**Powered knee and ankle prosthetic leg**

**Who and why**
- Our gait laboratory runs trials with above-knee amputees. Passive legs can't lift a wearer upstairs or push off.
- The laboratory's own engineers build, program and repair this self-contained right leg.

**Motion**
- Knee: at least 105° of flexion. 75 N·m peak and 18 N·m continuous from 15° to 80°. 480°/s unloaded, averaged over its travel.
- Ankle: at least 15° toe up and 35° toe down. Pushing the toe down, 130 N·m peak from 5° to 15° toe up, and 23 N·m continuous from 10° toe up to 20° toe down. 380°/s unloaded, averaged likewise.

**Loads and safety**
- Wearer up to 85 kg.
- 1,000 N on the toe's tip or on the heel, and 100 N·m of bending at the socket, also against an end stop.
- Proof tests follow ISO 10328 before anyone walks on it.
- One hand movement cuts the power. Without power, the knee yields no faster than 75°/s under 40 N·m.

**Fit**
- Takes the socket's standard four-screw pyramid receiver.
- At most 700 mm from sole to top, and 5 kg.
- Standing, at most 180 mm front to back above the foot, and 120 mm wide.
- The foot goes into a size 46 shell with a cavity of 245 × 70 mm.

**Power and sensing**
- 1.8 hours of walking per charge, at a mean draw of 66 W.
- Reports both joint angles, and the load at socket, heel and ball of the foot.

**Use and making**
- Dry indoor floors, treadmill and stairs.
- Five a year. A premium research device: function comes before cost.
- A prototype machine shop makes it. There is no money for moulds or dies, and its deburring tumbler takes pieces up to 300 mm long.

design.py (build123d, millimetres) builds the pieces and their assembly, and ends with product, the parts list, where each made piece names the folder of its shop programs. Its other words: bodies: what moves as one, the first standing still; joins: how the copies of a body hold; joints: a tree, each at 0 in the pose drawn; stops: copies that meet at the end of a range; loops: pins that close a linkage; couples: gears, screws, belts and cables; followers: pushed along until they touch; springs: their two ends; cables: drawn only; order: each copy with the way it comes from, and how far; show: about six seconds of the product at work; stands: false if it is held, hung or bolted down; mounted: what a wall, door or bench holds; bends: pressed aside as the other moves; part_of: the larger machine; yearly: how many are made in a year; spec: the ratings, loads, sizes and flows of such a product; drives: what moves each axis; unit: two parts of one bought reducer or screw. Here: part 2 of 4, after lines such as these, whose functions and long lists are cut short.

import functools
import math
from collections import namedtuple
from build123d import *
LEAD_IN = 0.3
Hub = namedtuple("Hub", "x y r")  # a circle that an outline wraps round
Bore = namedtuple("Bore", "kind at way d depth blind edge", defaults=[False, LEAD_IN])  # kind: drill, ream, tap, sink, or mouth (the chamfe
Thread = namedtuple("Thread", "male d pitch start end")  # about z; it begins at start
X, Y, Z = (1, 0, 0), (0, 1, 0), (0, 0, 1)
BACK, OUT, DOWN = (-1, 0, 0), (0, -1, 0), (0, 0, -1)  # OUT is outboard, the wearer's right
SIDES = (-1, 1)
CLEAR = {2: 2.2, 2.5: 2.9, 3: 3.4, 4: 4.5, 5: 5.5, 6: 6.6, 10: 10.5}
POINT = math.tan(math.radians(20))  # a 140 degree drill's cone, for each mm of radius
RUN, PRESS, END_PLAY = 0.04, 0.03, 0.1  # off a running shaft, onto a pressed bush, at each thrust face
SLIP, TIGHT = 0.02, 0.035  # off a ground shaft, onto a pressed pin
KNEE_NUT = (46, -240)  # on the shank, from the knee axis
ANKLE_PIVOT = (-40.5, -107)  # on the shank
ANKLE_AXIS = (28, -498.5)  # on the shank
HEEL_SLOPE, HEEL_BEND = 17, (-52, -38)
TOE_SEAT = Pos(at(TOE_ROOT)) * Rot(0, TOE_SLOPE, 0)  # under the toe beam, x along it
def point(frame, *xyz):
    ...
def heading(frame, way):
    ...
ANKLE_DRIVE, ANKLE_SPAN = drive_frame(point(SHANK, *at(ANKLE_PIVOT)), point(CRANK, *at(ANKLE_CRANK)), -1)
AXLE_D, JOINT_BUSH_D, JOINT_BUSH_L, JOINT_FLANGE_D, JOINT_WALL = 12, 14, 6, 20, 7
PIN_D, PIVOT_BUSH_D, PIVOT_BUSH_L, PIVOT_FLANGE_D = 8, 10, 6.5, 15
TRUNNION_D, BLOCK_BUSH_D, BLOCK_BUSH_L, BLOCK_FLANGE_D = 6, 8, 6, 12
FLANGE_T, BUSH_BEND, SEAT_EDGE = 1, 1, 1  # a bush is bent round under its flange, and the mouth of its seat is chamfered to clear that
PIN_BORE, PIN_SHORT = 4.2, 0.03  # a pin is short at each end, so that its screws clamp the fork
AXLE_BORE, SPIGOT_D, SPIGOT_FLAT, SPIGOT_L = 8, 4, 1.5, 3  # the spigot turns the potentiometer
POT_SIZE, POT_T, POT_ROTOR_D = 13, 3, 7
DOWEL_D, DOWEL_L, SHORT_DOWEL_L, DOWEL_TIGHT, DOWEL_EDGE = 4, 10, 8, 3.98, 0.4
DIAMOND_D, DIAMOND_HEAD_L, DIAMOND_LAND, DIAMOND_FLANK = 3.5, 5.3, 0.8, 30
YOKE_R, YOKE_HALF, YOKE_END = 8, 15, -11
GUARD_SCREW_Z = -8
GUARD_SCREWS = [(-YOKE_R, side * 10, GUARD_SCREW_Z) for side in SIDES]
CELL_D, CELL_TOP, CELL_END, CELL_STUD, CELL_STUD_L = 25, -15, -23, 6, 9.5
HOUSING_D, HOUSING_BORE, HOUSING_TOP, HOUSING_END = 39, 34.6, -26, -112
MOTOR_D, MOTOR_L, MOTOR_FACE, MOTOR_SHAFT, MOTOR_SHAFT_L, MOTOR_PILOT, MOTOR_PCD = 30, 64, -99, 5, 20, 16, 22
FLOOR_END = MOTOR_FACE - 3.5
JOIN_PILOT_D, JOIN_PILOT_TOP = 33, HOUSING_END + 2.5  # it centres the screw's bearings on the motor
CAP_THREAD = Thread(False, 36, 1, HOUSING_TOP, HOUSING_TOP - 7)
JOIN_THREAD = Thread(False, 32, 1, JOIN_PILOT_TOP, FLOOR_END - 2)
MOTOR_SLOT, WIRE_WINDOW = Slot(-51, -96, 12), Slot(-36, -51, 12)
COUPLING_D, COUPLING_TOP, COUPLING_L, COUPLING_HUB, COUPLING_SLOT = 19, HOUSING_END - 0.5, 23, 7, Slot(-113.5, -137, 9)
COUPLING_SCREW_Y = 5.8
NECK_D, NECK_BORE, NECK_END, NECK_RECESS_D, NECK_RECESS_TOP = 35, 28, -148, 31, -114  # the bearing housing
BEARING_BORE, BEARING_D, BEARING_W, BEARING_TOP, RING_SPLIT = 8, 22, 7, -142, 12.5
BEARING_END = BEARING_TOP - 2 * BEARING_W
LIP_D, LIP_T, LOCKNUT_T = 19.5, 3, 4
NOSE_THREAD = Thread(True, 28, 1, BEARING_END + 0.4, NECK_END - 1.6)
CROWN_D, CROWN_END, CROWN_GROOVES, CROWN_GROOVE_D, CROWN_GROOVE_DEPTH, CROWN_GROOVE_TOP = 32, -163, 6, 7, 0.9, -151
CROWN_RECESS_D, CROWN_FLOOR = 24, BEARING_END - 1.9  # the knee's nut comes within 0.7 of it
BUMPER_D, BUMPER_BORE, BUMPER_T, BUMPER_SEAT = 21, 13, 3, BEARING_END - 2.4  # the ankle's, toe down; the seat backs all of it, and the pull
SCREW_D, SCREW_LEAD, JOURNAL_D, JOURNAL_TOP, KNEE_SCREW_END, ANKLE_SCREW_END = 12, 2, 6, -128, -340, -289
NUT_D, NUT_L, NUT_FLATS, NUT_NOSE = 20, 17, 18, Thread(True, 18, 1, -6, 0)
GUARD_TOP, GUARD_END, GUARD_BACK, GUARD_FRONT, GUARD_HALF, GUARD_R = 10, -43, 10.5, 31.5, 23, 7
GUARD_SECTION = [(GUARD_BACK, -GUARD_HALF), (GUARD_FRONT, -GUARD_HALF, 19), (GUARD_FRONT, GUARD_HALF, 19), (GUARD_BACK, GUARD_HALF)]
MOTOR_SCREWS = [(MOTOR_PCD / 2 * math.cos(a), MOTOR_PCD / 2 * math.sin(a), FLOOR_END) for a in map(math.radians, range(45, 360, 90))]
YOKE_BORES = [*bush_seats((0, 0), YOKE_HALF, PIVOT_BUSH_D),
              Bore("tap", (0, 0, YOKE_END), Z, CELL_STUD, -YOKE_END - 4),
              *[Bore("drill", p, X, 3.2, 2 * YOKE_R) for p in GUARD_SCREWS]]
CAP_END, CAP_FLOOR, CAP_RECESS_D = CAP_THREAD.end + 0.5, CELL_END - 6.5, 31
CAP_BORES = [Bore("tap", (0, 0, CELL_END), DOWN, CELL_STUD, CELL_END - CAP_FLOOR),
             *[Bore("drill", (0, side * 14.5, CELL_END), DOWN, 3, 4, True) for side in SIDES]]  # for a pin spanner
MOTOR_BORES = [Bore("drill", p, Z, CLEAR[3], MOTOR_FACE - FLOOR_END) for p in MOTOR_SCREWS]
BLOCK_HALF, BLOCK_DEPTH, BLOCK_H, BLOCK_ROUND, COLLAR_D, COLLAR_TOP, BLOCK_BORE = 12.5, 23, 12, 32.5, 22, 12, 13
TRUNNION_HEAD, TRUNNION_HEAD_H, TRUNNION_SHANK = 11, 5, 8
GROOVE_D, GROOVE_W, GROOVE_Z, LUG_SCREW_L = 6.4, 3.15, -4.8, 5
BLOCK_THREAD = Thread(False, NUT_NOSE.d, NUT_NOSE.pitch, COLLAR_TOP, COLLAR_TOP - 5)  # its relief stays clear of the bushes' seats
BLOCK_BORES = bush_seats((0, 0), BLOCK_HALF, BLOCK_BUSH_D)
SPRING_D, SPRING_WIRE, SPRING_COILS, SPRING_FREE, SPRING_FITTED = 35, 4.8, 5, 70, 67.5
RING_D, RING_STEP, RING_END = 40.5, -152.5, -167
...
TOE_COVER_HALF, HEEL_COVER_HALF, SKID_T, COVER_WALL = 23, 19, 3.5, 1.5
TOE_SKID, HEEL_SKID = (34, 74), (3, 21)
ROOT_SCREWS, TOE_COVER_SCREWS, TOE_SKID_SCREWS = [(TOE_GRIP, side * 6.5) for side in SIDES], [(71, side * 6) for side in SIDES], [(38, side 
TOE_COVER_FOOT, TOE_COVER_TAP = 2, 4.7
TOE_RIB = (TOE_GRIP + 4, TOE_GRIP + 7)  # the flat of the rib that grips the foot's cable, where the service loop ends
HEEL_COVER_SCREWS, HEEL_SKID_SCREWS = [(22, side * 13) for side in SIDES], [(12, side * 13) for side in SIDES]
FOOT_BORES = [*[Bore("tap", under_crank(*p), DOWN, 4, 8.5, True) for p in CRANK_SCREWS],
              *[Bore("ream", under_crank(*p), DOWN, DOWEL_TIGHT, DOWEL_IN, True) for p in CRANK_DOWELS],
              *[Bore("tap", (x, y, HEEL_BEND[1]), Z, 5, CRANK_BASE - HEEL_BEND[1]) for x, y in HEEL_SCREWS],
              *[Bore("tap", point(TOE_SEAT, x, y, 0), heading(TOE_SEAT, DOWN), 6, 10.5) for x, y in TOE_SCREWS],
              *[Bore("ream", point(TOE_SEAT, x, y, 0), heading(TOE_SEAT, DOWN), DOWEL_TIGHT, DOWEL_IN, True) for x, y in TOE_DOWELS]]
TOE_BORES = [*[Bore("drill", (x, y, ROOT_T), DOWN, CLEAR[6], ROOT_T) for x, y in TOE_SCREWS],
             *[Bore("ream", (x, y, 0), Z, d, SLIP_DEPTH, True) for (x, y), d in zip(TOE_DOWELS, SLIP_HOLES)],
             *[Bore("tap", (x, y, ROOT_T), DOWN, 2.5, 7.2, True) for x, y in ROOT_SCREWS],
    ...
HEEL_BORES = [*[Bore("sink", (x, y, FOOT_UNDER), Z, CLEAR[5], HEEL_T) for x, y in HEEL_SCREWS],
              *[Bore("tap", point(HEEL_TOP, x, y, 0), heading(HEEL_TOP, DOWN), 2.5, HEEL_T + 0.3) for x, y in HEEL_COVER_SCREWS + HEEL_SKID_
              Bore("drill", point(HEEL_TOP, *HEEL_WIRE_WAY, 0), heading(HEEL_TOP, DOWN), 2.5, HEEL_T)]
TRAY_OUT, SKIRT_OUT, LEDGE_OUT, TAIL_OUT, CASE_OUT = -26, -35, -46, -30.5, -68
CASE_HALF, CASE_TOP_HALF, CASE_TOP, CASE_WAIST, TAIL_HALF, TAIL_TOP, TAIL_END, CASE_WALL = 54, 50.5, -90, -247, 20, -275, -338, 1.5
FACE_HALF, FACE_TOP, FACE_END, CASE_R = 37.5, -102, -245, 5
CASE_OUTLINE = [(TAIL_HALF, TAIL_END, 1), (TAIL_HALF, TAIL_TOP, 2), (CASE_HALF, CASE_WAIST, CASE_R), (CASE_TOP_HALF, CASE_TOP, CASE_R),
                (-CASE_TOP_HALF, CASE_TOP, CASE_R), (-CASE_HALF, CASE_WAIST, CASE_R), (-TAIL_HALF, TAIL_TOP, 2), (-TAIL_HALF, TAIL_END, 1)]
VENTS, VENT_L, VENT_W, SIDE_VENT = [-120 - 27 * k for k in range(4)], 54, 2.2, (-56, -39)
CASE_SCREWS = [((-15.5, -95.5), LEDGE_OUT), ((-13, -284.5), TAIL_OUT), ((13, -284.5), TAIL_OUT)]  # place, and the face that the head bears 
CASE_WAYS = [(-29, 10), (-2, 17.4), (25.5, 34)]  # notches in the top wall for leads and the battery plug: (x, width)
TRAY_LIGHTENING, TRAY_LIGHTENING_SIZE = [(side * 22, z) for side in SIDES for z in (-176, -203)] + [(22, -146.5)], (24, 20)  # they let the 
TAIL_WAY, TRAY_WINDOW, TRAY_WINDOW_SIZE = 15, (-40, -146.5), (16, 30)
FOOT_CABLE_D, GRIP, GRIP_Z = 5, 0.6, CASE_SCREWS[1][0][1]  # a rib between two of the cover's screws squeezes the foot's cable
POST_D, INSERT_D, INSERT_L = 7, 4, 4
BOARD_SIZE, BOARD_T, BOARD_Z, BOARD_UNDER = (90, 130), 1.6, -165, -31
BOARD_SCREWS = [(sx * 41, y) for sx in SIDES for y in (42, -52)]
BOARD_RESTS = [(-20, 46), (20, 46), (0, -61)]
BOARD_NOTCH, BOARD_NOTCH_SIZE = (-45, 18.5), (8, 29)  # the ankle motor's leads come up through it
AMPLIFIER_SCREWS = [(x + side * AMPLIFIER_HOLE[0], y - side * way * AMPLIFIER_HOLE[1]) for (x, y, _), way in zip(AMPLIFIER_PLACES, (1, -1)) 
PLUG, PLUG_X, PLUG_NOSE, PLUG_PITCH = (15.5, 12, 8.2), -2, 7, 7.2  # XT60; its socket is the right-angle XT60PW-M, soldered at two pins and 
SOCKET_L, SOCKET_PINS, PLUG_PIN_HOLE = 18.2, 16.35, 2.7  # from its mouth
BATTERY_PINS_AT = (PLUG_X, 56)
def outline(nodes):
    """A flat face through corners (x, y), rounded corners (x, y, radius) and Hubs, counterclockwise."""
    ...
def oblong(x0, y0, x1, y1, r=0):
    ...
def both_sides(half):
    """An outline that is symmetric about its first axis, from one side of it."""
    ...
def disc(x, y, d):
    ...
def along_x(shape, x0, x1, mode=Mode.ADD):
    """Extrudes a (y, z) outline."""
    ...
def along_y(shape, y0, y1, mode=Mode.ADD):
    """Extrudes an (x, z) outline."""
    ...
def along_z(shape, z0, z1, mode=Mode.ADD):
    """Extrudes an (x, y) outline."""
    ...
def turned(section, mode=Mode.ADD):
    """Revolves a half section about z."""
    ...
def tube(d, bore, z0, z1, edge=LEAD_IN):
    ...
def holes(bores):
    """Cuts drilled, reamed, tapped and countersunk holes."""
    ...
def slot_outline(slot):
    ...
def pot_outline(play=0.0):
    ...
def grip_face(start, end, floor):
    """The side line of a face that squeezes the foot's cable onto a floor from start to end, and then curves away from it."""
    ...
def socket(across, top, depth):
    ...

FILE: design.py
# ================================================================ shank
def make_central_body():
    with BuildPart() as body:
        along_y(BODY_SIDE, -BODY_HALF, BODY_HALF)
        along_x([(0, BODY_END), (BODY_HALF, BODY_END), (BODY_INBOARD, BODY_END, SHOULDER_R), (BODY_INBOARD, SHOULDER_TOP, SHOULDER_R), (0, SHOULDER_TOP)], BODY_REAR, BODY_FRONT)
        along_y(oblong(BODY_LOWER_FRONT, BODY_END, 30, BODY_STEP), -BODY_HALF, BODY_INBOARD, Mode.SUBTRACT)
        along_y([(BODY_REAR, BODY_TAPER), (BODY_REAR, BODY_END), (BODY_LOWER_REAR, BODY_END)], -BODY_HALF, BODY_INBOARD, Mode.SUBTRACT)
        length, thick = CUSHION_BOSS
        along_y([(*point(CUSHION_SEAT, x, 0, z)[::2], r) for x, z, r in oblong(-length / 2, -thick, length / 2, 0, 1.5)], BODY_HALF, THIGH_HALF)
        # from the front: the knee fork, the channel that the knee drive swings into, and the gap between the lugs
        along_x(oblong(-FORK_HALF, NECK_TOP, FORK_HALF, 30, CHANNEL_R), -30, 30, Mode.SUBTRACT)
        along_x(oblong(-CHANNEL_HALF, CHANNEL_END, CHANNEL_HALF, -12, CHANNEL_R), CHANNEL_FLOOR, 30, Mode.SUBTRACT)
        for depth, half, end in FRONT_RELIEFS:
            along_x(oblong(-half, end, half, SHOULDER_TOP, CHANNEL_R), BODY_FRONT - depth, 30, Mode.SUBTRACT)
        along_x(oblong(-LUG_GAP, BODY_STEP, LUG_GAP, -200), RIB_FRONT, 60, Mode.SUBTRACT)
        along_x(oblong(-LUG_GAP, RIB_GAP[0], LUG_GAP, RIB_GAP[1], CHANNEL_R), BODY_FRONT, 60, Mode.SUBTRACT)
        # from the rear: the gap between the ears
        along_x(oblong(-EAR_GAP, -150, EAR_GAP, -50), -60, NECK_REAR, Mode.SUBTRACT)
        along_x(oblong(-EAR_GAP, -150, EAR_GAP, BAY_TOP, CHANNEL_R), NECK_REAR, BODY_REAR, Mode.SUBTRACT)
        # from inboard: battery bay, lid recess and the way for the leads
        along_y(oblong(BAY_REAR, BAY_END, BAY_FRONT, BAY_TOP, BAY_R), BAY_FLOOR, BODY_INBOARD, Mode.SUBTRACT)
        along_y(oblong(BAY_REAR, LID_END, BAY_FRONT, LID_TOP, BAY_R), LID_SEAT, BODY_INBOARD, Mode.SUBTRACT)
        along_y(oblong(BAY_REAR, CHANNEL_END, BAY_FRONT, LID_TOP, BAY_R), BODY_HALF, BODY_INBOARD, Mode.SUBTRACT)
        along_y(oblong(BAY_X - LEAD_WAY_W / 2, BAY_TOP - 12, BAY_X + LEAD_WAY_W / 2, LEAD_WAY_TOP, 6), LEAD_WAY_FLOOR, BODY_INBOARD, Mode.SUBTRACT)
        # from outboard: the leads' way out
        along_y(oblong(LEADS_X - WIRE_SLOT.width / 2, WIRE_SLOT.bottom, LEADS_X + WIRE_SLOT.width / 2, WIRE_SLOT.top, 4.1), -BODY_HALF, 1 - FORK_HALF, Mode.SUBTRACT)
        holes(BODY_BORES)
    return body.part


def make_battery_lid():
    with BuildPart() as lid:
        along_y(oblong(BAY_X - LID_W / 2, LID_END + 0.1, BAY_X + LID_W / 2, LID_TOP - 0.1, BAY_R), LID_SEAT, BODY_INBOARD)
        for top, end in LID_POCKETS:
            along_y(oblong(BAY_REAR + LID_RIM, end, BAY_FRONT - LID_RIM, top, 6), LID_SEAT + LID_SKIN, BODY_INBOARD, Mode.SUBTRACT)
        holes(LID_BORES)
    return lid.part


def make_block(size, r):
    with BuildPart() as block:
        along_z(oblong(-size[0] / 2, -size[1] / 2, size[0] / 2, size[1] / 2, r), 0, size[2])
    return block.part


def make_battery_pad():
    return make_block(END_PAD, 2)


def make_lid_pad():
    return make_block(LID_PAD, 3)


def make_battery_liner():
    return make_block(LINER, 2)


def make_floor_liner():
    return make_block(FLOOR_LINER, BAY_R - 0.3)


def make_flexion_pad():
    return make_block(STOP_PAD, 2)


def make_knee_cushion():
    return make_block(CUSHION, 1)


def make_clamp_pad():
    return make_block(CLAMP_PAD, 1)


def make_shank_extension():
    """An I-beam that flares to the body's width and sets the ankle forward."""
    front = [(BODY_HALF, BODY_END), *EXT_FLARE, (EXT_HALF, ANKLE_AXIS[1] - 2 * EXT_EYE_R)]
    with BuildPart() as beam:
        along_y(EXT_SIDE, -BODY_HALF, BODY_HALF)
        along_x(front + [(-n[0], *n[1:]) for n in reversed(front)], -30, 60, Mode.INTERSECT)
        along_y(EXT_POCKET, -EXT_WEB, -BODY_HALF, Mode.SUBTRACT)
        along_y(EXT_POCKET, SINK_Y, BODY_HALF, Mode.SUBTRACT)
        under_sink = [(a[0] + (b[0] - a[0]) * (SINK_END - a[1]) / (b[1] - a[1]), SINK_END, EXT_POCKET_R) for a, b in (EXT_POCKET[1:3], (EXT_POCKET[0], EXT_POCKET[-1]))]
        along_y(EXT_POCKET[:2] + under_sink, EXT_WEB, SINK_Y, Mode.SUBTRACT)
        holes(EXT_BORES)
    return beam.part


def make_resistor_plate():
    """Presses the brake resistors flat, and keeps fingers off them."""
    with BuildPart() as plate:
        along_z(both_sides(SINK_PLATE), 0, PLATE_T)
        with Locations(*[(x, 0) for x in RESISTORS_X]):
            Hole(CLEAR[3] / 2)
    return plate.part


def make_sensor_arm():
    with BuildPart() as arm:
        along_y(ARM_SIDE, ARM_OUT, ARM_IN)
        for place in ARM_POSTS:
            along_y(disc(*place, ARM_POST_D), ARM_IN, -BODY_HALF)
            along_y(disc(*place, ARM_SINK_D), ARM_OUT, ARM_OUT + ARM_SINK, Mode.SUBTRACT)
        along_y(pot_outline(0.1), ARM_IN, ARM_IN - POT_T, Mode.SUBTRACT)
        holes(ARM_BORES)
    return arm.part


def make_cable_clamp():
    length, high, wide = CLAMP_SIZE
    span = math.dist(*CLAMP_SCREWS)
    with BuildPart() as clamp:
        along_z(oblong(-length / 2, -wide / 2, length / 2, wide / 2, 3), 0, high)
        along_y(oblong(-CLAMP_WAY[0] / 2, -3, CLAMP_WAY[0] / 2, CLAMP_WAY[1], 1.5), -wide, wide, Mode.SUBTRACT)
        with Locations(*[(side * span / 2, 0, high) for side in SIDES]):
            CounterBoreHole(CLEAR[3] / 2, 3.1, 2)
    return clamp.part


def make_cable_clip():
    roof, way = grip_face(-CLIP_L / 2, 0, 0), (FOOT_CABLE_D + GRIP) / 2
    with BuildPart() as clip:
        along_z(both_sides([(side * CLIP_L / 2, half, 1) for side, half in zip(SIDES, CLIP_HALVES)]), 0, CLIP_H)
        chamfer(clip.edges().group_by(Axis.Z)[0], LEAD_IN)
        along_y([*roof, (roof[-1][0], 0), (roof[0][0], 0)], CLIP_CABLE_Y - way, CLIP_CABLE_Y + way, Mode.SUBTRACT)
        with Locations((0, CLIP_SCREW_Y, CLIP_H)):
            Hole(CLEAR[3] / 2)
    return clip.part


# ================================================================ bushes, axles and pins
SPACER_D, SPACER_L = 13, CHEEK_IN - EAR_GAP
SPACER = tube(SPACER_D, PIN_D + 0.1, 0, SPACER_L)


def make_turned(section, bores=()):
    with BuildPart() as piece:
        turned(section)
        holes(bores)
    return piece.part


def make_spacer():
    return make_turned(SPACER)


def axle_section(shoulder, tail, floor):
    """A hollow axle along z, which points outboard; tail is its inboard end, from the journal on."""
    return [(0, shoulder + SPIGOT_L), (SPIGOT_D - RUN, shoulder + SPIGOT_L, LEAD_IN), (SPIGOT_D - RUN, shoulder), (AXLE_D - SLIP, shoulder, 0.6), *tail,
            (AXLE_BORE, tail[-1][1], LEAD_IN), (AXLE_BORE, floor), (0, floor + AXLE_BORE / 2 * POINT)]


KNEE_SHOULDER, ANKLE_SHOULDER, KNEE_AXLE_FLOOR, ANKLE_AXLE_FLOOR = -ARM_IN - 0.3, CRANK_HALF + 0.7, 27, 14
KNEE_AXLE = axle_section(KNEE_SHOULDER, [(AXLE_D - SLIP, -CHEEK_FLOOR), (KNEE_AXLE_HEAD, -CHEEK_FLOOR), (KNEE_AXLE_HEAD, -CHEEK_FLOOR - KNEE_AXLE_HEAD_H, 0.8)], KNEE_AXLE_FLOOR)
ANKLE_AXLE = axle_section(ANKLE_SHOULDER, [(AXLE_D - SLIP, -ANKLE_SHOULDER, 0.6)], ANKLE_AXLE_FLOOR)
KEEPER_SLOT = (CHEEK_FLOOR - END_PLAY, CHEEK_FLOOR + KEEPER_T + END_PLAY)


def make_axle(section, shoulder, flat, span):
    with BuildPart() as axle:
        turned(section)
        along_z(oblong(SPIGOT_FLAT, -5, 5, 5), shoulder, shoulder + SPIGOT_L, Mode.SUBTRACT)
        along_z(oblong(flat, -10, 10, 10), *span, Mode.SUBTRACT)
    return axle.part


def make_knee_axle():
    return make_axle(KNEE_AXLE, KNEE_SHOULDER, KEEPER_EDGE, KEEPER_SLOT)


def make_ankle_axle():
    return make_axle(ANKLE_AXLE, ANKLE_SHOULDER, AXLE_FLAT, (-AXLE_FLAT_W / 2, AXLE_FLAT_W / 2))


def pin_section(fork):
    half = fork - PIN_SHORT
    return [(PIN_BORE, -half), (PIN_D - SLIP, -half, 0.4), (PIN_D - SLIP, half, 0.4), (PIN_BORE, half)]


def pin_bores(fork):
    return [Bore("tap", (0, 0, side * (fork - PIN_SHORT)), (0, 0, -side), 5, 11.5) for side in SIDES]


def make_knee_pin():
    return make_turned(pin_section(THIGH_EAR_OUT), pin_bores(THIGH_EAR_OUT))


def make_ankle_pin():
    return make_turned(pin_section(BODY_HALF), pin_bores(BODY_HALF))


def make_crank_pin():
    return make_turned(pin_section(CRANK_HALF), pin_bores(CRANK_HALF))


def relief(thread, start, end):
    """The run-out groove of a thread, as two corners of a half section."""
    d = thread.d - 1.6 * thread.pitch if thread.male else thread.d + 0.4
    return [(d, start), (d, end)]


TRUNNION_STEP, TRUNNION_TIP = LUG_GAP - BODY_HALF, BLOCK_HALF - BLOCK_BUSH_L + LEAD_IN - BODY_HALF
GROOVE_ENDS = [GROOVE_Z + side * GROOVE_W / 2 for side in SIDES]
TRUNNION = [(0, TRUNNION_TIP), (TRUNNION_D - SLIP, TRUNNION_TIP, 0.4), (TRUNNION_D - SLIP, TRUNNION_STEP), (TRUNNION_SHANK + TIGHT, TRUNNION_STEP, 0.5),
            (TRUNNION_SHANK + TIGHT, GROOVE_ENDS[0]), *[(GROOVE_D, z) for z in GROOVE_ENDS], (TRUNNION_SHANK + TIGHT, GROOVE_ENDS[1]),
            (TRUNNION_SHANK + TIGHT, 0), (TRUNNION_HEAD, 0), (TRUNNION_HEAD, TRUNNION_HEAD_H, 0.5), (0, TRUNNION_HEAD_H)]
TRUNNION_BORES = [Bore("tap", (0, 0, TRUNNION_HEAD_H), DOWN, 4, 7, True)]  # for a puller


def make_trunnion():
    return make_turned(TRUNNION, TRUNNION_BORES)


# ================================================================ drives
CAP_MALE = Thread(True, CAP_THREAD.d, CAP_THREAD.pitch, CAP_END, HOUSING_TOP - 1.6)
JOIN_MALE = Thread(True, JOIN_THREAD.d, JOIN_THREAD.pitch, FLOOR_END - 0.5, JOIN_PILOT_TOP + 1.3)
NOSE_FEMALE = Thread(False, NOSE_THREAD.d, NOSE_THREAD.pitch, NECK_END - 0.3, BEARING_END + 2)
SLEEVE_THREAD = Thread(True, RING_THREAD.d, RING_THREAD.pitch, BUMPER_SEAT, RING_END + 1)
JOIN_SPIGOT_TOP, SLEEVE_RUN_OUT = JOIN_MALE.end - 1.6, SLEEVE_THREAD.end - 1.3
HOUSING_CAP = [(0, CELL_END), (HOUSING_D, CELL_END, 0.8), (HOUSING_D, HOUSING_TOP), *relief(CAP_MALE, HOUSING_TOP, CAP_MALE.end),
               (CAP_MALE.d, CAP_MALE.end), (CAP_MALE.d, CAP_END, 0.7), (CAP_RECESS_D, CAP_END, LEAD_IN), (CAP_RECESS_D, CAP_FLOOR), (0, CAP_FLOOR)]
MOTOR_HOUSING = [(HOUSING_D, HOUSING_TOP, LEAD_IN), (HOUSING_D, HOUSING_END, 0.5), (JOIN_PILOT_D, HOUSING_END, LEAD_IN), (JOIN_PILOT_D, JOIN_PILOT_TOP), (JOIN_THREAD.d, JOIN_PILOT_TOP),
                 (JOIN_THREAD.d, JOIN_THREAD.end), *relief(JOIN_THREAD, JOIN_THREAD.end, FLOOR_END), (MOTOR_PILOT, FLOOR_END), (MOTOR_PILOT, MOTOR_FACE, LEAD_IN), (HOUSING_BORE, MOTOR_FACE),
                 (HOUSING_BORE, CAP_THREAD.end - 2), *relief(CAP_THREAD, CAP_THREAD.end - 2, CAP_THREAD.end), (CAP_THREAD.d, CAP_THREAD.end), (CAP_THREAD.d, HOUSING_TOP, LEAD_IN)]

BEARING_HOUSING = [(JOIN_MALE.d, JOIN_MALE.start, 0.7), (JOIN_MALE.d, JOIN_MALE.end), *relief(JOIN_MALE, JOIN_MALE.end, JOIN_SPIGOT_TOP), (JOIN_PILOT_D - RUN, JOIN_SPIGOT_TOP, 0.6),
                   (JOIN_PILOT_D - RUN, HOUSING_END), (NECK_D, HOUSING_END),
                   (NECK_D, NECK_END, 0.5), *relief(NOSE_THREAD, NECK_END, NOSE_THREAD.end), (NOSE_THREAD.d, NOSE_THREAD.end), (NOSE_THREAD.d, NOSE_THREAD.start, 0.7),
                   (BEARING_D, NOSE_THREAD.start, 0.4), (BEARING_D, BEARING_TOP), (LIP_D, BEARING_TOP), (LIP_D, BEARING_TOP + LIP_T), (NECK_RECESS_D, BEARING_TOP + LIP_T),
                   (NECK_RECESS_D, NECK_RECESS_TOP), (NECK_BORE, NECK_RECESS_TOP), (NECK_BORE, JOIN_MALE.start, LEAD_IN)]
# the inside of a ring that clamps the outer rings of the screw's bearings and clears the inner ones
RETAINER = [(BUMPER_BORE, BEARING_END - 0.5), (LIP_D, BEARING_END - 0.5), (LIP_D, BEARING_END), *relief(NOSE_FEMALE, BEARING_END, NOSE_FEMALE.end),
            (NOSE_FEMALE.d, NOSE_FEMALE.end), (NOSE_FEMALE.d, NOSE_FEMALE.start, LEAD_IN)]
CROWN = [(CROWN_D, NOSE_FEMALE.start, LEAD_IN), (CROWN_D, CROWN_END, 0.5), (CROWN_RECESS_D, CROWN_END, LEAD_IN), (CROWN_RECESS_D, CROWN_FLOOR), (BUMPER_BORE, CROWN_FLOOR, LEAD_IN), *RETAINER]
CROWN_GROOVE_R = (CROWN_D + CROWN_GROOVE_D) / 2 - CROWN_GROOVE_DEPTH
SPRING_RING = [(NECK_D, NOSE_FEMALE.start, LEAD_IN), (NECK_D, RING_STEP), (RING_D, RING_STEP, 0.8), (RING_D, RING_END, LEAD_IN), (RING_THREAD.d, RING_END, LEAD_IN),
               (RING_THREAD.d, RING_THREAD.end), *relief(RING_THREAD, RING_THREAD.end, BUMPER_SEAT), (BUMPER_BORE, BUMPER_SEAT, LEAD_IN), *RETAINER]
SPRING_SLEEVE = [(SLEEVE_D, BUMPER_SEAT, 0.5), (SLEEVE_D, SLEEVE_THREAD.end), *relief(SLEEVE_THREAD, SLEEVE_THREAD.end, SLEEVE_RUN_OUT), (SLEEVE_D, SLEEVE_RUN_OUT), (SLEEVE_D, SLEEVE_END, 1.5),
                 (SLEEVE_BUSH_D, SLEEVE_END, LEAD_IN), (SLEEVE_BUSH_D, SLEEVE_FLOOR, LEAD_IN), (SPRING_NEST_D, SLEEVE_FLOOR), (SPRING_NEST_D, SPRING_SEAT + SPRING_PILOT_L),
                 (SLEEVE_BORE, SPRING_SEAT + SPRING_PILOT_L + 1), (SLEEVE_BORE, BUMPER_SEAT, LEAD_IN)]
PULL_SHOULDER = BUMPER_SEAT - PULL_FLANGE_T
PULL_DOWN = [(PULL_FLANGE_D, BUMPER_SEAT, LEAD_IN), (PULL_FLANGE_D, PULL_SHOULDER, LEAD_IN), (SPRING_PILOT_D, PULL_SHOULDER), (SPRING_PILOT_D, SPRING_TOP - SPRING_PILOT_L),
             (PULL_D, SPRING_TOP - SPRING_PILOT_L - 1), (PULL_D, PULL_LIP - PULL_LIP_T, 0.5),
             (PULL_LIP_D, PULL_LIP - PULL_LIP_T, LEAD_IN), (PULL_LIP_D, PULL_LIP), (PULL_BORE, PULL_LIP), (PULL_BORE, BUMPER_SEAT, LEAD_IN)]
RING_TIGHT = 0.06  # onto a pressed acetal ring
GUIDE_RING = [(SPRING_PILOT_D + 0.1, SPRING_TOP), (SLEEVE_BORE - SLIDE_PLAY, SPRING_TOP), (SLEEVE_BORE - SLIDE_PLAY, BUMPER_SEAT - 0.2, LEAD_IN), (PULL_FLANGE_D - RING_TIGHT, BUMPER_SEAT - 0.2, LEAD_IN),
              (PULL_FLANGE_D - RING_TIGHT, PULL_SHOULDER), (SPRING_PILOT_D + 0.1, PULL_SHOULDER)]
SLEEVE_BUSH = [(PULL_D + SLIDE_PLAY, SLEEVE_FLOOR - SLEEVE_BUSH_L, LEAD_IN), (SLEEVE_BUSH_D + RING_TIGHT, SLEEVE_FLOOR - SLEEVE_BUSH_L, LEAD_IN), (SLEEVE_BUSH_D + RING_TIGHT, SLEEVE_FLOOR),
               (SPRING_D - 0.5, SLEEVE_FLOOR), (SPRING_D - 0.5, SPRING_SEAT), (PULL_D + SLIDE_PLAY, SPRING_SEAT)]
LIP_RING = [(COUPLER_D + SLIDE_PLAY, PULL_LIP, LEAD_IN), (PULL_BORE + RING_TIGHT, PULL_LIP, LEAD_IN), (PULL_BORE + RING_TIGHT, HEAD_END), (COUPLER_D + SLIDE_PLAY, HEAD_END)]
COUPLER_END = -ANKLE_SPAN - COUPLER_EYE
COUPLER = [(HEAD_D, COUPLER_TOP, LEAD_IN), (HEAD_D, HEAD_END), (COUPLER_D, HEAD_END), (COUPLER_D, COUPLER_END), (0, COUPLER_END),
           (0, COUPLER_FLOOR - COUPLER_BORE / 2 * POINT), (COUPLER_BORE, COUPLER_FLOOR), (COUPLER_BORE, COUPLER_THREAD.end - 2),
           *relief(COUPLER_THREAD, COUPLER_THREAD.end - 2, COUPLER_THREAD.end), (COUPLER_THREAD.d, COUPLER_THREAD.end), (COUPLER_THREAD.d, COUPLER_TOP)]
BLOCK_RUN_OUT = BLOCK_THREAD.end - 1.6
NUT_BLOCK = [(COLLAR_D, COLLAR_TOP, LEAD_IN), (COLLAR_D, BLOCK_H / 2), (BLOCK_ROUND, BLOCK_H / 2), (BLOCK_ROUND, -BLOCK_H / 2), (BLOCK_BORE, -BLOCK_H / 2),
             (BLOCK_BORE, BLOCK_RUN_OUT), *relief(BLOCK_THREAD, BLOCK_RUN_OUT, BLOCK_THREAD.end), (BLOCK_THREAD.d, BLOCK_THREAD.end), (BLOCK_THREAD.d, COLLAR_TOP)]


def make_yoke():
    with BuildPart() as yoke:
        along_y([(-YOKE_R, YOKE_END), (YOKE_R, YOKE_END), Hub(0, 0, YOKE_R)], -YOKE_HALF, YOKE_HALF)
        holes(YOKE_BORES)
    return yoke.part


def make_drive_guard():
    """A shield round the load cell; it hangs from the yoke, clear of the housing, so that the cell reads true."""
    with BuildPart() as guard:
        along_z(GUARD_SECTION, GUARD_END, GUARD_TOP)
        ends = guard.edges().filter_by(Plane.XY).filter_by(lambda e: e.center().X > GUARD_BACK + 0.1)
        fillet(ends, GUARD_R)
        along_z(disc(0, 0, HOUSING_D + 1.4), GUARD_END, CELL_END + 1, Mode.SUBTRACT)
        along_z([(0, -GUARD_HALF + 3), (GUARD_FRONT - 3, -GUARD_HALF + 3, 16), (GUARD_FRONT - 3, GUARD_HALF - 3, 16), (0, GUARD_HALF - 3)], GUARD_END + 5, GUARD_TOP - 5, Mode.SUBTRACT)
        boss = [(YOKE_R, YOKE_HALF - 1), (21, YOKE_HALF - 1), (21, GUARD_HALF - 4), (27, YOKE_HALF - 1), (GUARD_FRONT - 1.5, 6)]
        along_z(both_sides(boss), YOKE_END, 2 * GUARD_SCREW_Z - YOKE_END)
        for _, y, z in GUARD_SCREWS:
            along_x(disc(y, z, 2.3), YOKE_R, YOKE_R + 11, Mode.SUBTRACT)
    return guard.part


def make_housing_cap():
    return make_turned(HOUSING_CAP, CAP_BORES)


def make_motor_housing():
    """Carries the screw's thrust round the motor to the load cell."""
    with BuildPart() as housing:
        turned(MOTOR_HOUSING)
        along_x(slot_outline(MOTOR_SLOT), -HOUSING_D, HOUSING_D, Mode.SUBTRACT)
        along_y(slot_outline(WIRE_WINDOW), -HOUSING_D, HOUSING_D, Mode.SUBTRACT)
        holes(MOTOR_BORES)
    return housing.part


def make_bearing_housing():
    with BuildPart() as housing:
        turned(BEARING_HOUSING)
        along_x(slot_outline(COUPLING_SLOT), -NECK_D, NECK_D, Mode.SUBTRACT)
    return housing.part


def make_bearing_crown():
    with BuildPart() as crown:
        turned(CROWN)
        with BuildSketch(Plane.XY.offset(CROWN_END)), PolarLocations(CROWN_GROOVE_R, CROWN_GROOVES, 180 / CROWN_GROOVES):
            Circle(CROWN_GROOVE_D / 2)  # for a hook spanner
        extrude(amount=CROWN_GROOVE_TOP - CROWN_END, mode=Mode.SUBTRACT)
    return crown.part


def make_spring_ring():
    return make_turned(SPRING_RING, RING_BORES)


def make_spring_sleeve():
    window = Plane.XZ * outline(oblong(-SLEEVE_SLOT.width / 2, SLEEVE_SLOT.bottom, SLEEVE_SLOT.width / 2, SLEEVE_SLOT.top, 4.2))
    with BuildPart() as sleeve:
        turned(SPRING_SLEEVE)
        for k in range(SLEEVE_SLOTS // 2):
            extrude(window.rotate(Axis.Z, k * 360 / SLEEVE_SLOTS), SLEEVE_D, both=True, mode=Mode.SUBTRACT)
    return sleeve.part


def make_pull_down():
    return make_turned(PULL_DOWN)


def make_guide_ring():
    return make_turned(GUIDE_RING)


def make_sleeve_bush():
    return make_turned(SLEEVE_BUSH)


def make_lip_ring():
    return make_turned(LIP_RING)


def make_ankle_spring():
    with BuildPart() as spring:
        turned([(d, z) for d, z, _ in tube(SPRING_D, SPRING_D - 2 * SPRING_WIRE, 0, SPRING_FITTED)])
    return spring.part


def make_ankle_coupler():
    eye = [(COUPLER_D, COUPLER_TOP), (-COUPLER_D, COUPLER_TOP), (-COUPLER_D, COUPLER_END + 16), (-COUPLER_D / 2, COUPLER_END + 16), Hub(0, -ANKLE_SPAN, COUPLER_EYE - 0.5),
           (COUPLER_D / 2, COUPLER_END + 16), (COUPLER_D, COUPLER_END + 16)]
    with BuildPart() as coupler:
        turned(COUPLER)
        along_y(eye, -COUPLER_D, COUPLER_D, Mode.INTERSECT)
        for side in SIDES:
            along_y(oblong(-COUPLER_D, COUPLER_END, COUPLER_D, -ANKLE_SPAN + COUPLER_FLAT_TOP), side * COUPLER_FLAT, side * COUPLER_D, Mode.SUBTRACT)
        for window in [*map(slot_outline, COUPLER_SLOTS), *[disc(0, z, PEEP_D) for z in COUPLER_PEEPS]]:
            along_y(window, -COUPLER_D, COUPLER_D, Mode.SUBTRACT)
        holes(COUPLER_BORES)
    return coupler.part


def make_nut_block():
    with BuildPart() as block:
        turned(NUT_BLOCK)
        along_z(oblong(-BLOCK_DEPTH / 2, -BLOCK_HALF, BLOCK_DEPTH / 2, BLOCK_HALF), -BLOCK_H / 2, COLLAR_TOP, Mode.INTERSECT)
        holes(BLOCK_BORES)
    return block.part


def make_bumper():
    with BuildPart() as bumper:
        along_z(disc(0, 0, BUMPER_D), 0, BUMPER_T)
        Hole(BUMPER_BORE / 2)
    return bumper.part


# ================================================================ foot
def make_ankle_crank():
    """A channel that is open underneath. Under its roof a bridge stops the extension's tail."""
    gap = outline(both_sides(CRANK_GAP))
    with BuildPart() as crank:
        along_y(CRANK_SIDE, -CRANK_HALF, CRANK_HALF)
        along_y(oblong(CRANK_REAR, CRANK_BASE, CRANK_FRONT, CRANK_FLOOR), -CRANK_BASE_HALF, CRANK_BASE_HALF)
        along_z(gap, CRANK_BASE, 0, Mode.SUBTRACT)
        along_z(oblong(BRIDGE_NOSE, -CRANK_IN, 30, CRANK_IN, GAP_R), 0, 30, Mode.SUBTRACT)
        along_z(both_sides([(BRIDGE_BACK, CRANK_IN, GAP_R), *CRANK_GAP[1:]]), 0, ROOF_UNDER, Mode.SUBTRACT)
        along_z(oblong(-100, -CRANK_TAIL_IN, ROOF_END, CRANK_TAIL_IN, GAP_R), ROOF_UNDER, 30, Mode.SUBTRACT)
        extrude(BRIDGE_FACE * outline(oblong(-25, -CRANK_IN, 10, CRANK_IN)), 20, dir=heading(BRIDGE_FACE, Z), mode=Mode.SUBTRACT)
        for side in SIDES:
            along_y(CRANK_RECESS, side * (CRANK_HALF - CRANK_RECESS_T), side * CRANK_HALF, Mode.SUBTRACT)
        holes(CRANK_BORES + CRANK_MOUTHS)
    return crank.part


def make_foot_block():
    seat = TOE_SEAT * outline(oblong(-0.2, -2 * FOOT_HALF, 40, 2 * FOOT_HALF))
    with BuildPart() as block:
        along_z(both_sides(FOOT_PLAN), FOOT_UNDER, CRANK_BASE)
        extrude(seat, 20, dir=heading(TOE_SEAT, Z), mode=Mode.SUBTRACT)
        along_z(oblong(CRANK_REAR - 20, -HEEL_HALF - 0.1, HEEL_ROOT + 0.1, HEEL_HALF + 0.1, HEEL_CORNER), FOOT_UNDER, HEEL_BEND[1], Mode.SUBTRACT)
        for x0, x1, half in FOOT_POCKETS:
            along_z(oblong(x0, -half, x1, half, 4.2), FOOT_POCKET_FLOOR, CRANK_BASE, Mode.SUBTRACT)
        holes(FOOT_BORES)
    return block.part


def toe_slot(place, length):
    return oblong(place - length / 2, (TOE_T - TOE_SLOT_H) / 2, place + length / 2, (TOE_T + TOE_SLOT_H) / 2, TOE_SLOT_H / 2)


def make_toe_beam():
    """A cantilever whose bending tells the load on the ball of the foot."""
    groove = TOE_GROOVE_W / 2
    with BuildPart() as beam:
        along_z(both_sides([(0, TOE_HALF, 1), (TOE_L, TOE_HALF, TOE_R)]), 0, TOE_T)
        along_y(ROOT_SIDE, -ROOT_HALF, ROOT_HALF)
        along_y(KEEL_SIDE, -KEEL_HALF, KEEL_HALF)
        along_z(oblong(0, -groove, ROOT_RUN_OUT, groove), TOE_GROOVE_FLOOR, ROOT_T, Mode.SUBTRACT)
        along_z(oblong(-10, -groove, TOE_NOTCH, groove, groove - 0.1), 0, TOE_T, Mode.SUBTRACT)  # the heel's lead comes up here
        for x, y in TOE_SCREWS:
            along_z(disc(x, y, TOE_SCREW_SINK), TOE_SCREW_SEAT, ROOT_T, Mode.SUBTRACT)
        for x, length, depth in TOE_SLOTS:
            for side in SIDES:
                along_y(toe_slot(x, length), side * (TOE_HALF - depth), side * TOE_HALF, Mode.SUBTRACT)
        along_x(toe_slot(0, TIP_SLOT_L), TOE_L - TIP_SLOT_DEPTH, TOE_L, Mode.SUBTRACT)
        holes(TOE_BORES)
    return beam.part


def make_heel_beam():
    with BuildPart() as beam:
        along_y(HEEL_SIDE, -HEEL_HALF, HEEL_HALF)
        along_z(both_sides([(-100, HEEL_HALF + 1), (HEEL_ROOT - 7, HEEL_HALF + 1), (HEEL_ROOT + 1, HEEL_HALF - 7)]), SOLE, 0, Mode.INTERSECT)
        holes(HEEL_BORES)
    return beam.part


def gauge_cover_screws(screws, foot):
    """Cuts clearance holes through a cover that stands on the beam, with counterbores down to a foot of that thickness."""
    for x, y in screws:
        along_z(disc(x, y, CLEAR[2.5]), 0, 30, Mode.SUBTRACT)
        along_z(disc(x, y, 5.2), foot, 30, Mode.SUBTRACT)


def make_toe_cover():
    groove, rib = TOE_GROOVE_W / 2, grip_face(*reversed(TOE_RIB), TOE_GROOVE_FLOOR - TOE_T)
    with BuildPart() as cover:
        along_y(TOE_COVER, -TOE_COVER_HALF, TOE_COVER_HALF)
        fillet(cover.edges().filter_by(Plane.XZ).filter_by(lambda e: e.center().Z > 0.1), 0.9)
        along_y([(2.5, 0), (66, 0), (66, 3.8), (56, 7), (7, 7), (2.5, 3)], COVER_WALL - TOE_COVER_HALF, TOE_COVER_HALF - COVER_WALL, Mode.SUBTRACT)
        along_y([*rib, (rib[0][0], rib[-1][1])], 0.3 - groove, groove - 0.3)  # two screws beside it draw it onto the cable
        for x, y in ROOT_SCREWS:
            along_z(disc(x, y, 5.6), ROOT_T - TOE_T, 7.5)
            along_z(disc(x, y, CLEAR[2.5]), 0, 30, Mode.SUBTRACT)
        for x, y in TOE_SCREWS:
            along_z(disc(x, y, TOE_SCREW_SINK), 0, 30, Mode.SUBTRACT)
        gauge_cover_screws(TOE_COVER_SCREWS, TOE_COVER_FOOT)
        along_z(oblong(-5, -groove, TOE_GRIP - 1, groove, groove - 0.1), 0, 30, Mode.SUBTRACT)  # leads
    return cover.part


def make_heel_cover():
    with BuildPart() as cover:
        along_y(HEEL_COVER, -HEEL_COVER_HALF, HEEL_COVER_HALF)
        fillet(cover.edges().filter_by(Plane.XZ).filter_by(lambda e: e.center().Z > 0.1 and e.center().X > 0), 3)
        along_y([(3, 0), (28.5, 0), (26.5, 9.7, 10), (11, 13.8, 14), (-0.4, 12)], -9, 9, Mode.SUBTRACT)
        for x, y in HEEL_SKID_SCREWS:
            along_z(disc(x, y, 4), 0, 3, Mode.SUBTRACT)
        gauge_cover_screws(HEEL_COVER_SCREWS, 2.5)
        along_x(oblong(-9, 9, -5, 20, 1), -6, 7, Mode.SUBTRACT)  # lead
    return cover.part


def make_skid(span, half, screws, notch=0):
    """The cover over the gauges under a beam; z points away from the beam. notch: half the width of a way for the keel."""
    with BuildPart() as skid:
        along_z(oblong(span[0], -half, span[1], half, 2), 0, SKID_T)
        chamfer(skid.edges().group_by(Axis.Z)[-1], 1)
        along_z(oblong(span[0] + 2, 2 - half, span[1] - 2, half - 2, 1), 0, SKID_T - 1.3, Mode.SUBTRACT)
        for x, y in screws:
            along_z(disc(x, y, 7.6), 0, SKID_T - 1)
        gauge_cover_screws(screws, 2)
        if notch:
            along_z(oblong(span[1] - 5, -notch, span[1] + 5, notch, 1), 0, SKID_T, Mode.SUBTRACT)
    return skid.part


def make_toe_skid():
    return make_skid(TOE_SKID, TOE_COVER_HALF, TOE_SKID_SCREWS, KEEL_HALF + 0.4)


def make_heel_skid():
    return make_skid(HEEL_SKID, HEEL_COVER_HALF, HEEL_SKID_SCREWS)


def make_ankle_cap():
    """Covers an end of the ankle axle; the outboard one holds the potentiometer. x points to its middle screw."""
    with BuildPart() as cap:
        along_z(disc(0, 0, CAP_D), 0, CAP_T)
        fillet(cap.edges().group_by(Axis.Z)[-1], 1.2)
        along_z(disc(0, 0, AXLE_D + 4), 0, 1, Mode.SUBTRACT)
        along_z(pot_outline(0.15), 0, 1 + POT_T, Mode.SUBTRACT)
        along_z(disc(0, 0, POT_ROTOR_D + 3), 0, CAP_T - 2.5, Mode.SUBTRACT)
        along_z(CAP_LEAD_WAY * outline(oblong(0, -1.5, CAP_D, 1.5)), 0, 1 + POT_T, Mode.SUBTRACT)  # lead
        with Locations((0, 0, CAP_T)), PolarLocations(CAP_SCREW_R, 3, -CAP_SCREW_SPREAD, 2 * CAP_SCREW_SPREAD, endpoint=True):
            CounterBoreHole(CLEAR[2.5] / 2, 2.45, CAP_SINK)
    return cap.part


# ================================================================ electronics case
def on_board(x, y):
    return x, BOARD_Z + y


def make_board_tray():
    with BuildPart() as tray:
        along_y(CASE_OUTLINE, -BODY_HALF, TRAY_OUT)
        posts = [(on_board(*p), BOARD_UNDER) for p in BOARD_SCREWS] + [(place, face + CASE_WALL) for place, face in CASE_SCREWS]
        for place, top in posts:
            along_y(disc(*place, POST_D), TRAY_OUT, top)
            along_y(disc(*place, INSERT_D), top, top + INSERT_L + 1.5, Mode.SUBTRACT)
        for place in BOARD_RESTS:
            along_y(disc(*on_board(*place), 4), TRAY_OUT, BOARD_UNDER)
        (x, z), (w, h) = TRAY_WINDOW, TRAY_WINDOW_SIZE
        openings = [*[disc(*p, CLEAR[3]) for p in TRAY_SCREWS], disc(*ANKLE_PIVOT, 11), disc(*KNEE_NUT, TRUNNION_HEAD + 1),
                    oblong(x - w / 2, z - h / 2, x + w / 2, z + h / 2, 5), oblong(-TAIL_WAY / 2, TAIL_END - 5, TAIL_WAY / 2, CASE_WAIST, 3)]
        w, h = TRAY_LIGHTENING_SIZE
        for opening in openings + [oblong(x - w / 2, z - h / 2, x + w / 2, z + h / 2, 5) for x, z in TRAY_LIGHTENING]:
            along_y(opening, -BODY_HALF, TRAY_OUT, Mode.SUBTRACT)
    return tray.part

@functools.cache
def case_dome(wall):
    """The cover's faceted hump with its ledge, or with a wall the room inside it."""
    half, face, low = CASE_HALF - wall, CASE_OUT + wall, TRAY_OUT + 2 * CASE_R
    plan = [(TAIL_HALF - wall / 2, TAIL_TOP + wall), (half, CASE_WAIST + wall / 2), (CASE_TOP_HALF - wall, CASE_TOP - wall)]
    section = [(half + 0.5, low), (half + 0.5, SKIRT_OUT + wall / 4), (FACE_HALF - wall * 0.6, face)]
    side = [(low, TAIL_TOP - 5), (low, CASE_TOP), (LEDGE_OUT + wall, CASE_TOP), (LEDGE_OUT + wall, FACE_TOP - wall, 0.1), (face, FACE_TOP - wall), (face, FACE_END + wall / 2),
            (TAIL_OUT + wall / 2, TAIL_TOP + wall), (low - 1, TAIL_TOP + wall)]
    with BuildPart() as dome:
        along_y([(x, z, CASE_R - wall) for x, z in plan + [(-x, z) for x, z in reversed(plan)]], low, face)
        along_z([(n[0], n[1], r) for n, r in zip(section + [(-x, y) for x, y in reversed(section)], (0, 12 - wall, CASE_R - wall, CASE_R - wall, 12 - wall, 0))], CASE_TOP, TAIL_TOP - 5, Mode.INTERSECT)
        radii = (0, 0, 4 - wall, 1.5 + wall, 10 - wall, 8 - wall, 0, 0)
        along_x([(n[0], n[1] - wall * (k in (1, 2)), r) for k, (n, r) in enumerate(zip(side, radii))], -CASE_HALF, CASE_HALF, Mode.INTERSECT)
        along_y(oblong(-60, TAIL_END, 60, 0), TRAY_OUT, 0, Mode.SUBTRACT)
    return dome.part


def make_side_cover():
    outside, inside = case_dome(0), case_dome(CASE_WALL)
    with BuildPart() as cover:
        add(outside)
        along_y(oblong(-TAIL_HALF, TAIL_END, TAIL_HALF, TAIL_TOP + 4, 1), TRAY_OUT, TAIL_OUT)
        add(inside, mode=Mode.SUBTRACT)
        along_y(oblong(-TAIL_WAY / 2, TAIL_END - 5, TAIL_WAY / 2, TAIL_TOP + 10), TRAY_OUT, TAIL_OUT + 1.2, Mode.SUBTRACT)
        along_y(oblong(-TAIL_WAY / 2, GRIP_Z - 2, TAIL_WAY / 2, GRIP_Z + 2), -BODY_HALF - FOOT_CABLE_D + GRIP, TAIL_OUT)
        for z in VENTS:
            along_y(slot_across(z, VENT_L), CASE_OUT, CASE_OUT + 2 * CASE_WALL, Mode.SUBTRACT)
            along_x(oblong(SIDE_VENT[0], z - VENT_W / 2, SIDE_VENT[1], z + VENT_W / 2, VENT_W / 2), -CASE_HALF, CASE_HALF, Mode.SUBTRACT)
        for place, face in CASE_SCREWS:
            along_y(disc(*place, POST_D + 0.6), TRAY_OUT, face + CASE_WALL, Mode.SUBTRACT)
            along_y(disc(*place, CLEAR[3]), TRAY_OUT, face, Mode.SUBTRACT)
        for x, width in CASE_WAYS:
            along_z(oblong(x - width / 2, TRAY_OUT + 3, x + width / 2, LEDGE_OUT + 4, 2), CASE_TOP - 2 * CASE_WALL, CASE_TOP, Mode.SUBTRACT)
        along_y(disc(*KNEE_NUT, TRUNNION_HEAD + 1), TRAY_OUT, TAIL_OUT, Mode.SUBTRACT)
    return cover.part


def slot_across(z, length):
    return oblong(-length / 2, z - VENT_W / 2, length / 2, z + VENT_W / 2, VENT_W / 2)


def board_outline():
    (w, h), (x, y), (deep, wide) = BOARD_SIZE, BOARD_NOTCH, BOARD_NOTCH_SIZE
    return [*oblong(-w / 2, -h / 2, w / 2, h / 2, 2), (x, y + wide / 2, 1), (x + deep, y + wide / 2, 2), (x + deep, y - wide / 2, 2), (x, y - wide / 2, 1)]


def make_main_board():
    with BuildPart() as board:
        along_z(board_outline(), 0, BOARD_T)
        with Locations(*BOARD_SCREWS, *AMPLIFIER_SCREWS):
            Hole(1.6)
        with Locations(BATTERY_PINS_AT), GridLocations(PLUG_PITCH, 0, 2, 1):
            Hole(PLUG_PIN_HOLE / 2)
    return board.part


# ================================================================ bought
def make_screw(standard, d, length):
    """ISO 4762 cap, ISO 7380 button, ISO 10642 countersunk, ISO 4026 set and pan-head tapping screws."""
    tip = [(0, -length), (d, -length, min(0.12 * d, 0.6))]
    with BuildPart() as screw:
        if standard == "ISO4762":
            head, key = {2: (3.8, 1.5), 2.5: (4.5, 2), 3: (5.5, 2.5), 4: (7, 3), 5: (8.5, 4), 6: (10, 5)}[d]
            turned([*tip, (d, 0), (head, 0), (head, d, d / 10), (0, d)])
            socket(key, d, 0.55 * d)
        elif standard in ("ISO7380", "TAPPING"):
            head, high, key = {2.5: (4.7, 1.4, 1.5), 2.9: (5.5, 2.4, 2), 3: (5.7, 1.65, 2), 5: (9.5, 2.75, 3), 6: (10.5, 3.3, 4)}[d]
            turned([*tip, (d, 0), (head, 0), (head, 0.15 * high), (0.9 * head, 0.4 * high), (0.45 * head, high), (0, high)])
            socket(key, high, 0.6 * high)
        elif standard == "ISO10642":
            turned([*tip, (d, -0.62 * d), (2.24 * d, 0), (0, 0)])
            socket(3, 0, 2.2)
        else:
            turned([*tip, (d, 0), (0, 0)])
            socket(d / 2, 0, d - 1)
    return screw.part


def make_ring(d, bore, z0, z1, edge=0.0):
    with BuildPart() as ring:
        turned([n if edge else n[:2] for n in tube(d, bore, z0, z1, edge)])
    return ring.part


def make_bush(bore, d, length, flange):
    """As it is when pressed in."""
    inner, outer = (bore + SLIP) / 2, (d + PRESS) / 2
    section = [(inner, LEAD_IN - length), (inner + LEAD_IN, -length), (outer - 0.4, -length), (outer, 0.4 - length), (outer, 0, BUSH_BEND), (flange / 2, 0), (flange / 2, FLANGE_T),
               (inner, FLANGE_T, BUSH_BEND + FLANGE_T)]
    with BuildPart() as bush:
        revolve(Plane.XZ * outline(section), Axis.Z)
    return bush.part


def make_grommet(d, length):
    return make_turned([(d - 3, 0.8, LEAD_IN), (d + 2, 0.8, LEAD_IN), (d + 2, 0), (d + 0.1, 0), (d + 0.1, -length, LEAD_IN), (d - 3, -length)])


def make_dowel(length):
    return make_turned([(0, 0), (DOWEL_D, 0, DOWEL_EDGE), (DOWEL_D, length, DOWEL_EDGE), (0, length)])


def make_diamond_pin():
    """Its round shank is pressed in. Its head bears on two lands that face along x, square to the line to its dowel."""
    head, step, slope = DIAMOND_D - SLIP, DOWEL_L - DIAMOND_HEAD_L, math.tan(math.radians(DIAMOND_FLANK))
    half = (DIAMOND_LAND + math.sqrt(head ** 2 - DIAMOND_LAND ** 2) * slope) / 2
    with BuildPart() as pin:
        turned([(0, step), (head, step), (head, DOWEL_L, DOWEL_EDGE), (0, DOWEL_L)])
        along_z([(half / slope, 0), (0, half), (-half / slope, 0), (0, -half)], step, DOWEL_L, Mode.INTERSECT)
        turned([(0, 0), (DOWEL_D, 0, DOWEL_EDGE), (DOWEL_D, step), (0, step)])
    return pin.part


def make_nut(d, across, high, collar=0):
    """A hexagon nut; with a collar, one with a nylon insert."""
    with BuildPart() as nut:
        with BuildSketch():
            RegularPolygon(across / 2, 6, major_radius=False)
        extrude(amount=high)
        turned([(0, 0), (across, 0), (1.16 * across, 0.1 * d), (1.16 * across, high - 0.1 * d), (across, high), (0, high)], Mode.INTERSECT)
        if collar:
            turned([(0, high), (across - 1, high), (0.8 * across, high + collar), (0, high + collar)])
        Hole(d / 2)
    return nut.part


def make_pyramid():
    """The standard male prosthetic pyramid on its dome, for a four-screw receiver."""
    radius = (DOME_D ** 2 / 4 + DOME_H ** 2) / (2 * DOME_H)
    with BuildPart() as pyramid:
        with Locations((0, 0, DOME_H - radius)):
            Sphere(radius)
        split(bisect_by=Plane.XY)
        with BuildSketch(Plane.XY.offset(DOME_H + PYRAMID_H)):
            Rectangle(PYRAMID_TOP + 1, PYRAMID_TOP + 1)
        extrude(amount=-PYRAMID_H - 1, taper=PYRAMID_FLANK)
        chamfer(pyramid.edges().group_by(Axis.Z)[-1], 1.2)
        turned([(0, 0), (PYRAMID_STUD, 0), (PYRAMID_STUD, -PYRAMID_STUD_L, 1), (0, -PYRAMID_STUD_L)])
        for place in PYRAMID_DOWELS:
            along_z(disc(*place, DOWEL_D), 0, PYRAMID_DOWEL_DEPTH + 0.3, Mode.SUBTRACT)
    return pyramid.part


def make_load_cell():
    top, end = CELL_TOP, CELL_END
    return make_turned([(0, top + CELL_STUD_L), (CELL_STUD, top + CELL_STUD_L, 0.6), (CELL_STUD, top), (11, top), (11, top - 1), (CELL_D, top - 1, 0.5), (CELL_D, end, 0.5),
                        (CELL_STUD, end), (CELL_STUD, end - CELL_STUD_L, 0.6), (0, end - CELL_STUD_L)])


MOTOR_TAP = 5


def make_motor_stator():
    with BuildPart() as stator:
        turned([(MOTOR_SHAFT + 0.1, -1.5), (MOTOR_PILOT - RUN, -1.5, LEAD_IN), (MOTOR_PILOT - RUN, 0), (MOTOR_D, 0, 0.5), (MOTOR_D, MOTOR_L, 0.5), (0, MOTOR_L),
                (0, MOTOR_L - 4), (MOTOR_SHAFT + 0.1, MOTOR_L - 4), (MOTOR_SHAFT + 0.1, MOTOR_L - 10), (15, MOTOR_L - 10), (15, 7), (MOTOR_SHAFT + 0.1, 7)])
        for x, y, _ in MOTOR_SCREWS:
            along_z(disc(x, y, 3), 0, MOTOR_TAP + 1, Mode.SUBTRACT)
    return stator.part


def make_motor_rotor():
    return make_turned([(0, -MOTOR_SHAFT_L), (MOTOR_SHAFT, -MOTOR_SHAFT_L, LEAD_IN), (MOTOR_SHAFT, 7.1), (14, 7.1), (14, MOTOR_L - 10.1), (MOTOR_SHAFT, MOTOR_L - 10.1),
                        (MOTOR_SHAFT, MOTOR_L - 5), (0, MOTOR_L - 5)])


def make_coupling():
    top, end = -COUPLING_HUB, COUPLING_HUB - COUPLING_L
    with BuildPart() as coupling:
        turned([(MOTOR_SHAFT, 0, LEAD_IN), (COUPLING_D, 0, LEAD_IN), (COUPLING_D, -COUPLING_L, LEAD_IN), (JOURNAL_D, -COUPLING_L, LEAD_IN), (JOURNAL_D, end), (7, end), (7, top), (MOTOR_SHAFT, top)])
        for k in range(4):  # the beams' cuts
            turned([n[:2] for n in tube(COUPLING_D + 1, 9, top - 1.5 - 1.8 * k, top - 2.1 - 1.8 * k)], Mode.SUBTRACT)
        for z in (top / 2, -COUPLING_L - top / 2):  # the clamp screws' heads
            along_x(disc(COUPLING_SCREW_Y, z, 4.8), 3, COUPLING_D, Mode.SUBTRACT)
    return coupling.part


def make_ball_screw(end):
    lock = BEARING_TOP + LOCKNUT_T + 2
    with BuildPart() as screw:
        turned([(0, JOURNAL_TOP), (JOURNAL_D, JOURNAL_TOP, LEAD_IN), (JOURNAL_D, lock), (BEARING_BORE, lock, 0.5), (BEARING_BORE, BEARING_END), (SCREW_D, BEARING_END),
                (SCREW_D, end, 0.8), (0, end)])
        socket(5, end + 5, 5)  # a key holds the screw here while its locknut is tightened
    return screw.part


def make_ball_nut():
    with BuildPart() as nut:
        turned([(SCREW_D + 0.1, NUT_L), (NUT_D, NUT_L, 0.5), (NUT_D, 0, 0.2), (NUT_NOSE.d, 0), (NUT_NOSE.d, NUT_NOSE.start, 0.7), (SCREW_D + 0.1, NUT_NOSE.start)])
        for side in SIDES:  # spanner flats
            along_z(oblong(-NUT_D, side * NUT_FLATS / 2, NUT_D, side * NUT_D), 3, 11, Mode.SUBTRACT)
    return nut.part


def make_battery():
    """It lies as in its bay, with y = 0 on its outboard face."""
    (wide, deep, long), (nose_w, nose_d, nose_l), (loop_w, loop_h, loop_l) = BATTERY, BATTERY_NOSE, BATTERY_LOOP
    with BuildPart() as battery:
        along_y(oblong(-wide / 2, -long / 2, wide / 2, long / 2, BATTERY_R), 0, deep)
        along_y(oblong(-nose_w / 2, 0, nose_w / 2, long / 2 + nose_l, 4), deep - nose_d - 1, deep - 1)
        for mode, less in ((Mode.ADD, 0), (Mode.SUBTRACT, 0.5)):
            along_x([(deep, less - loop_l / 2), (deep + loop_h - less, less + 5 - loop_l / 2), (deep + loop_h - less, loop_l / 2 - 5 - less), (deep, loop_l / 2 - less)], -loop_w / 2, loop_w / 2, mode)
    return battery.part


def make_power_package(size, hole, pitch, tab=None):
    """It lies on z = 0 about its screw, and its two legs point along x. tab: the length and thickness of a bare metal end."""
    long, wide, thick = size
    with BuildPart() as package:
        along_z(oblong(-hole, -wide / 2, long - hole, wide / 2, 0.5), 0, thick)
        if tab:
            along_z(oblong(-hole, -wide, tab[0] - hole, wide), tab[1], thick, Mode.SUBTRACT)
        Hole(1.8)
        for y in (side * pitch / 2 for side in SIDES):
            along_z(oblong(long - hole, y - 0.6, long - hole + LEG_L, y + 0.6), thick / 2 - 0.3, thick / 2 + 0.3)
    return package.part
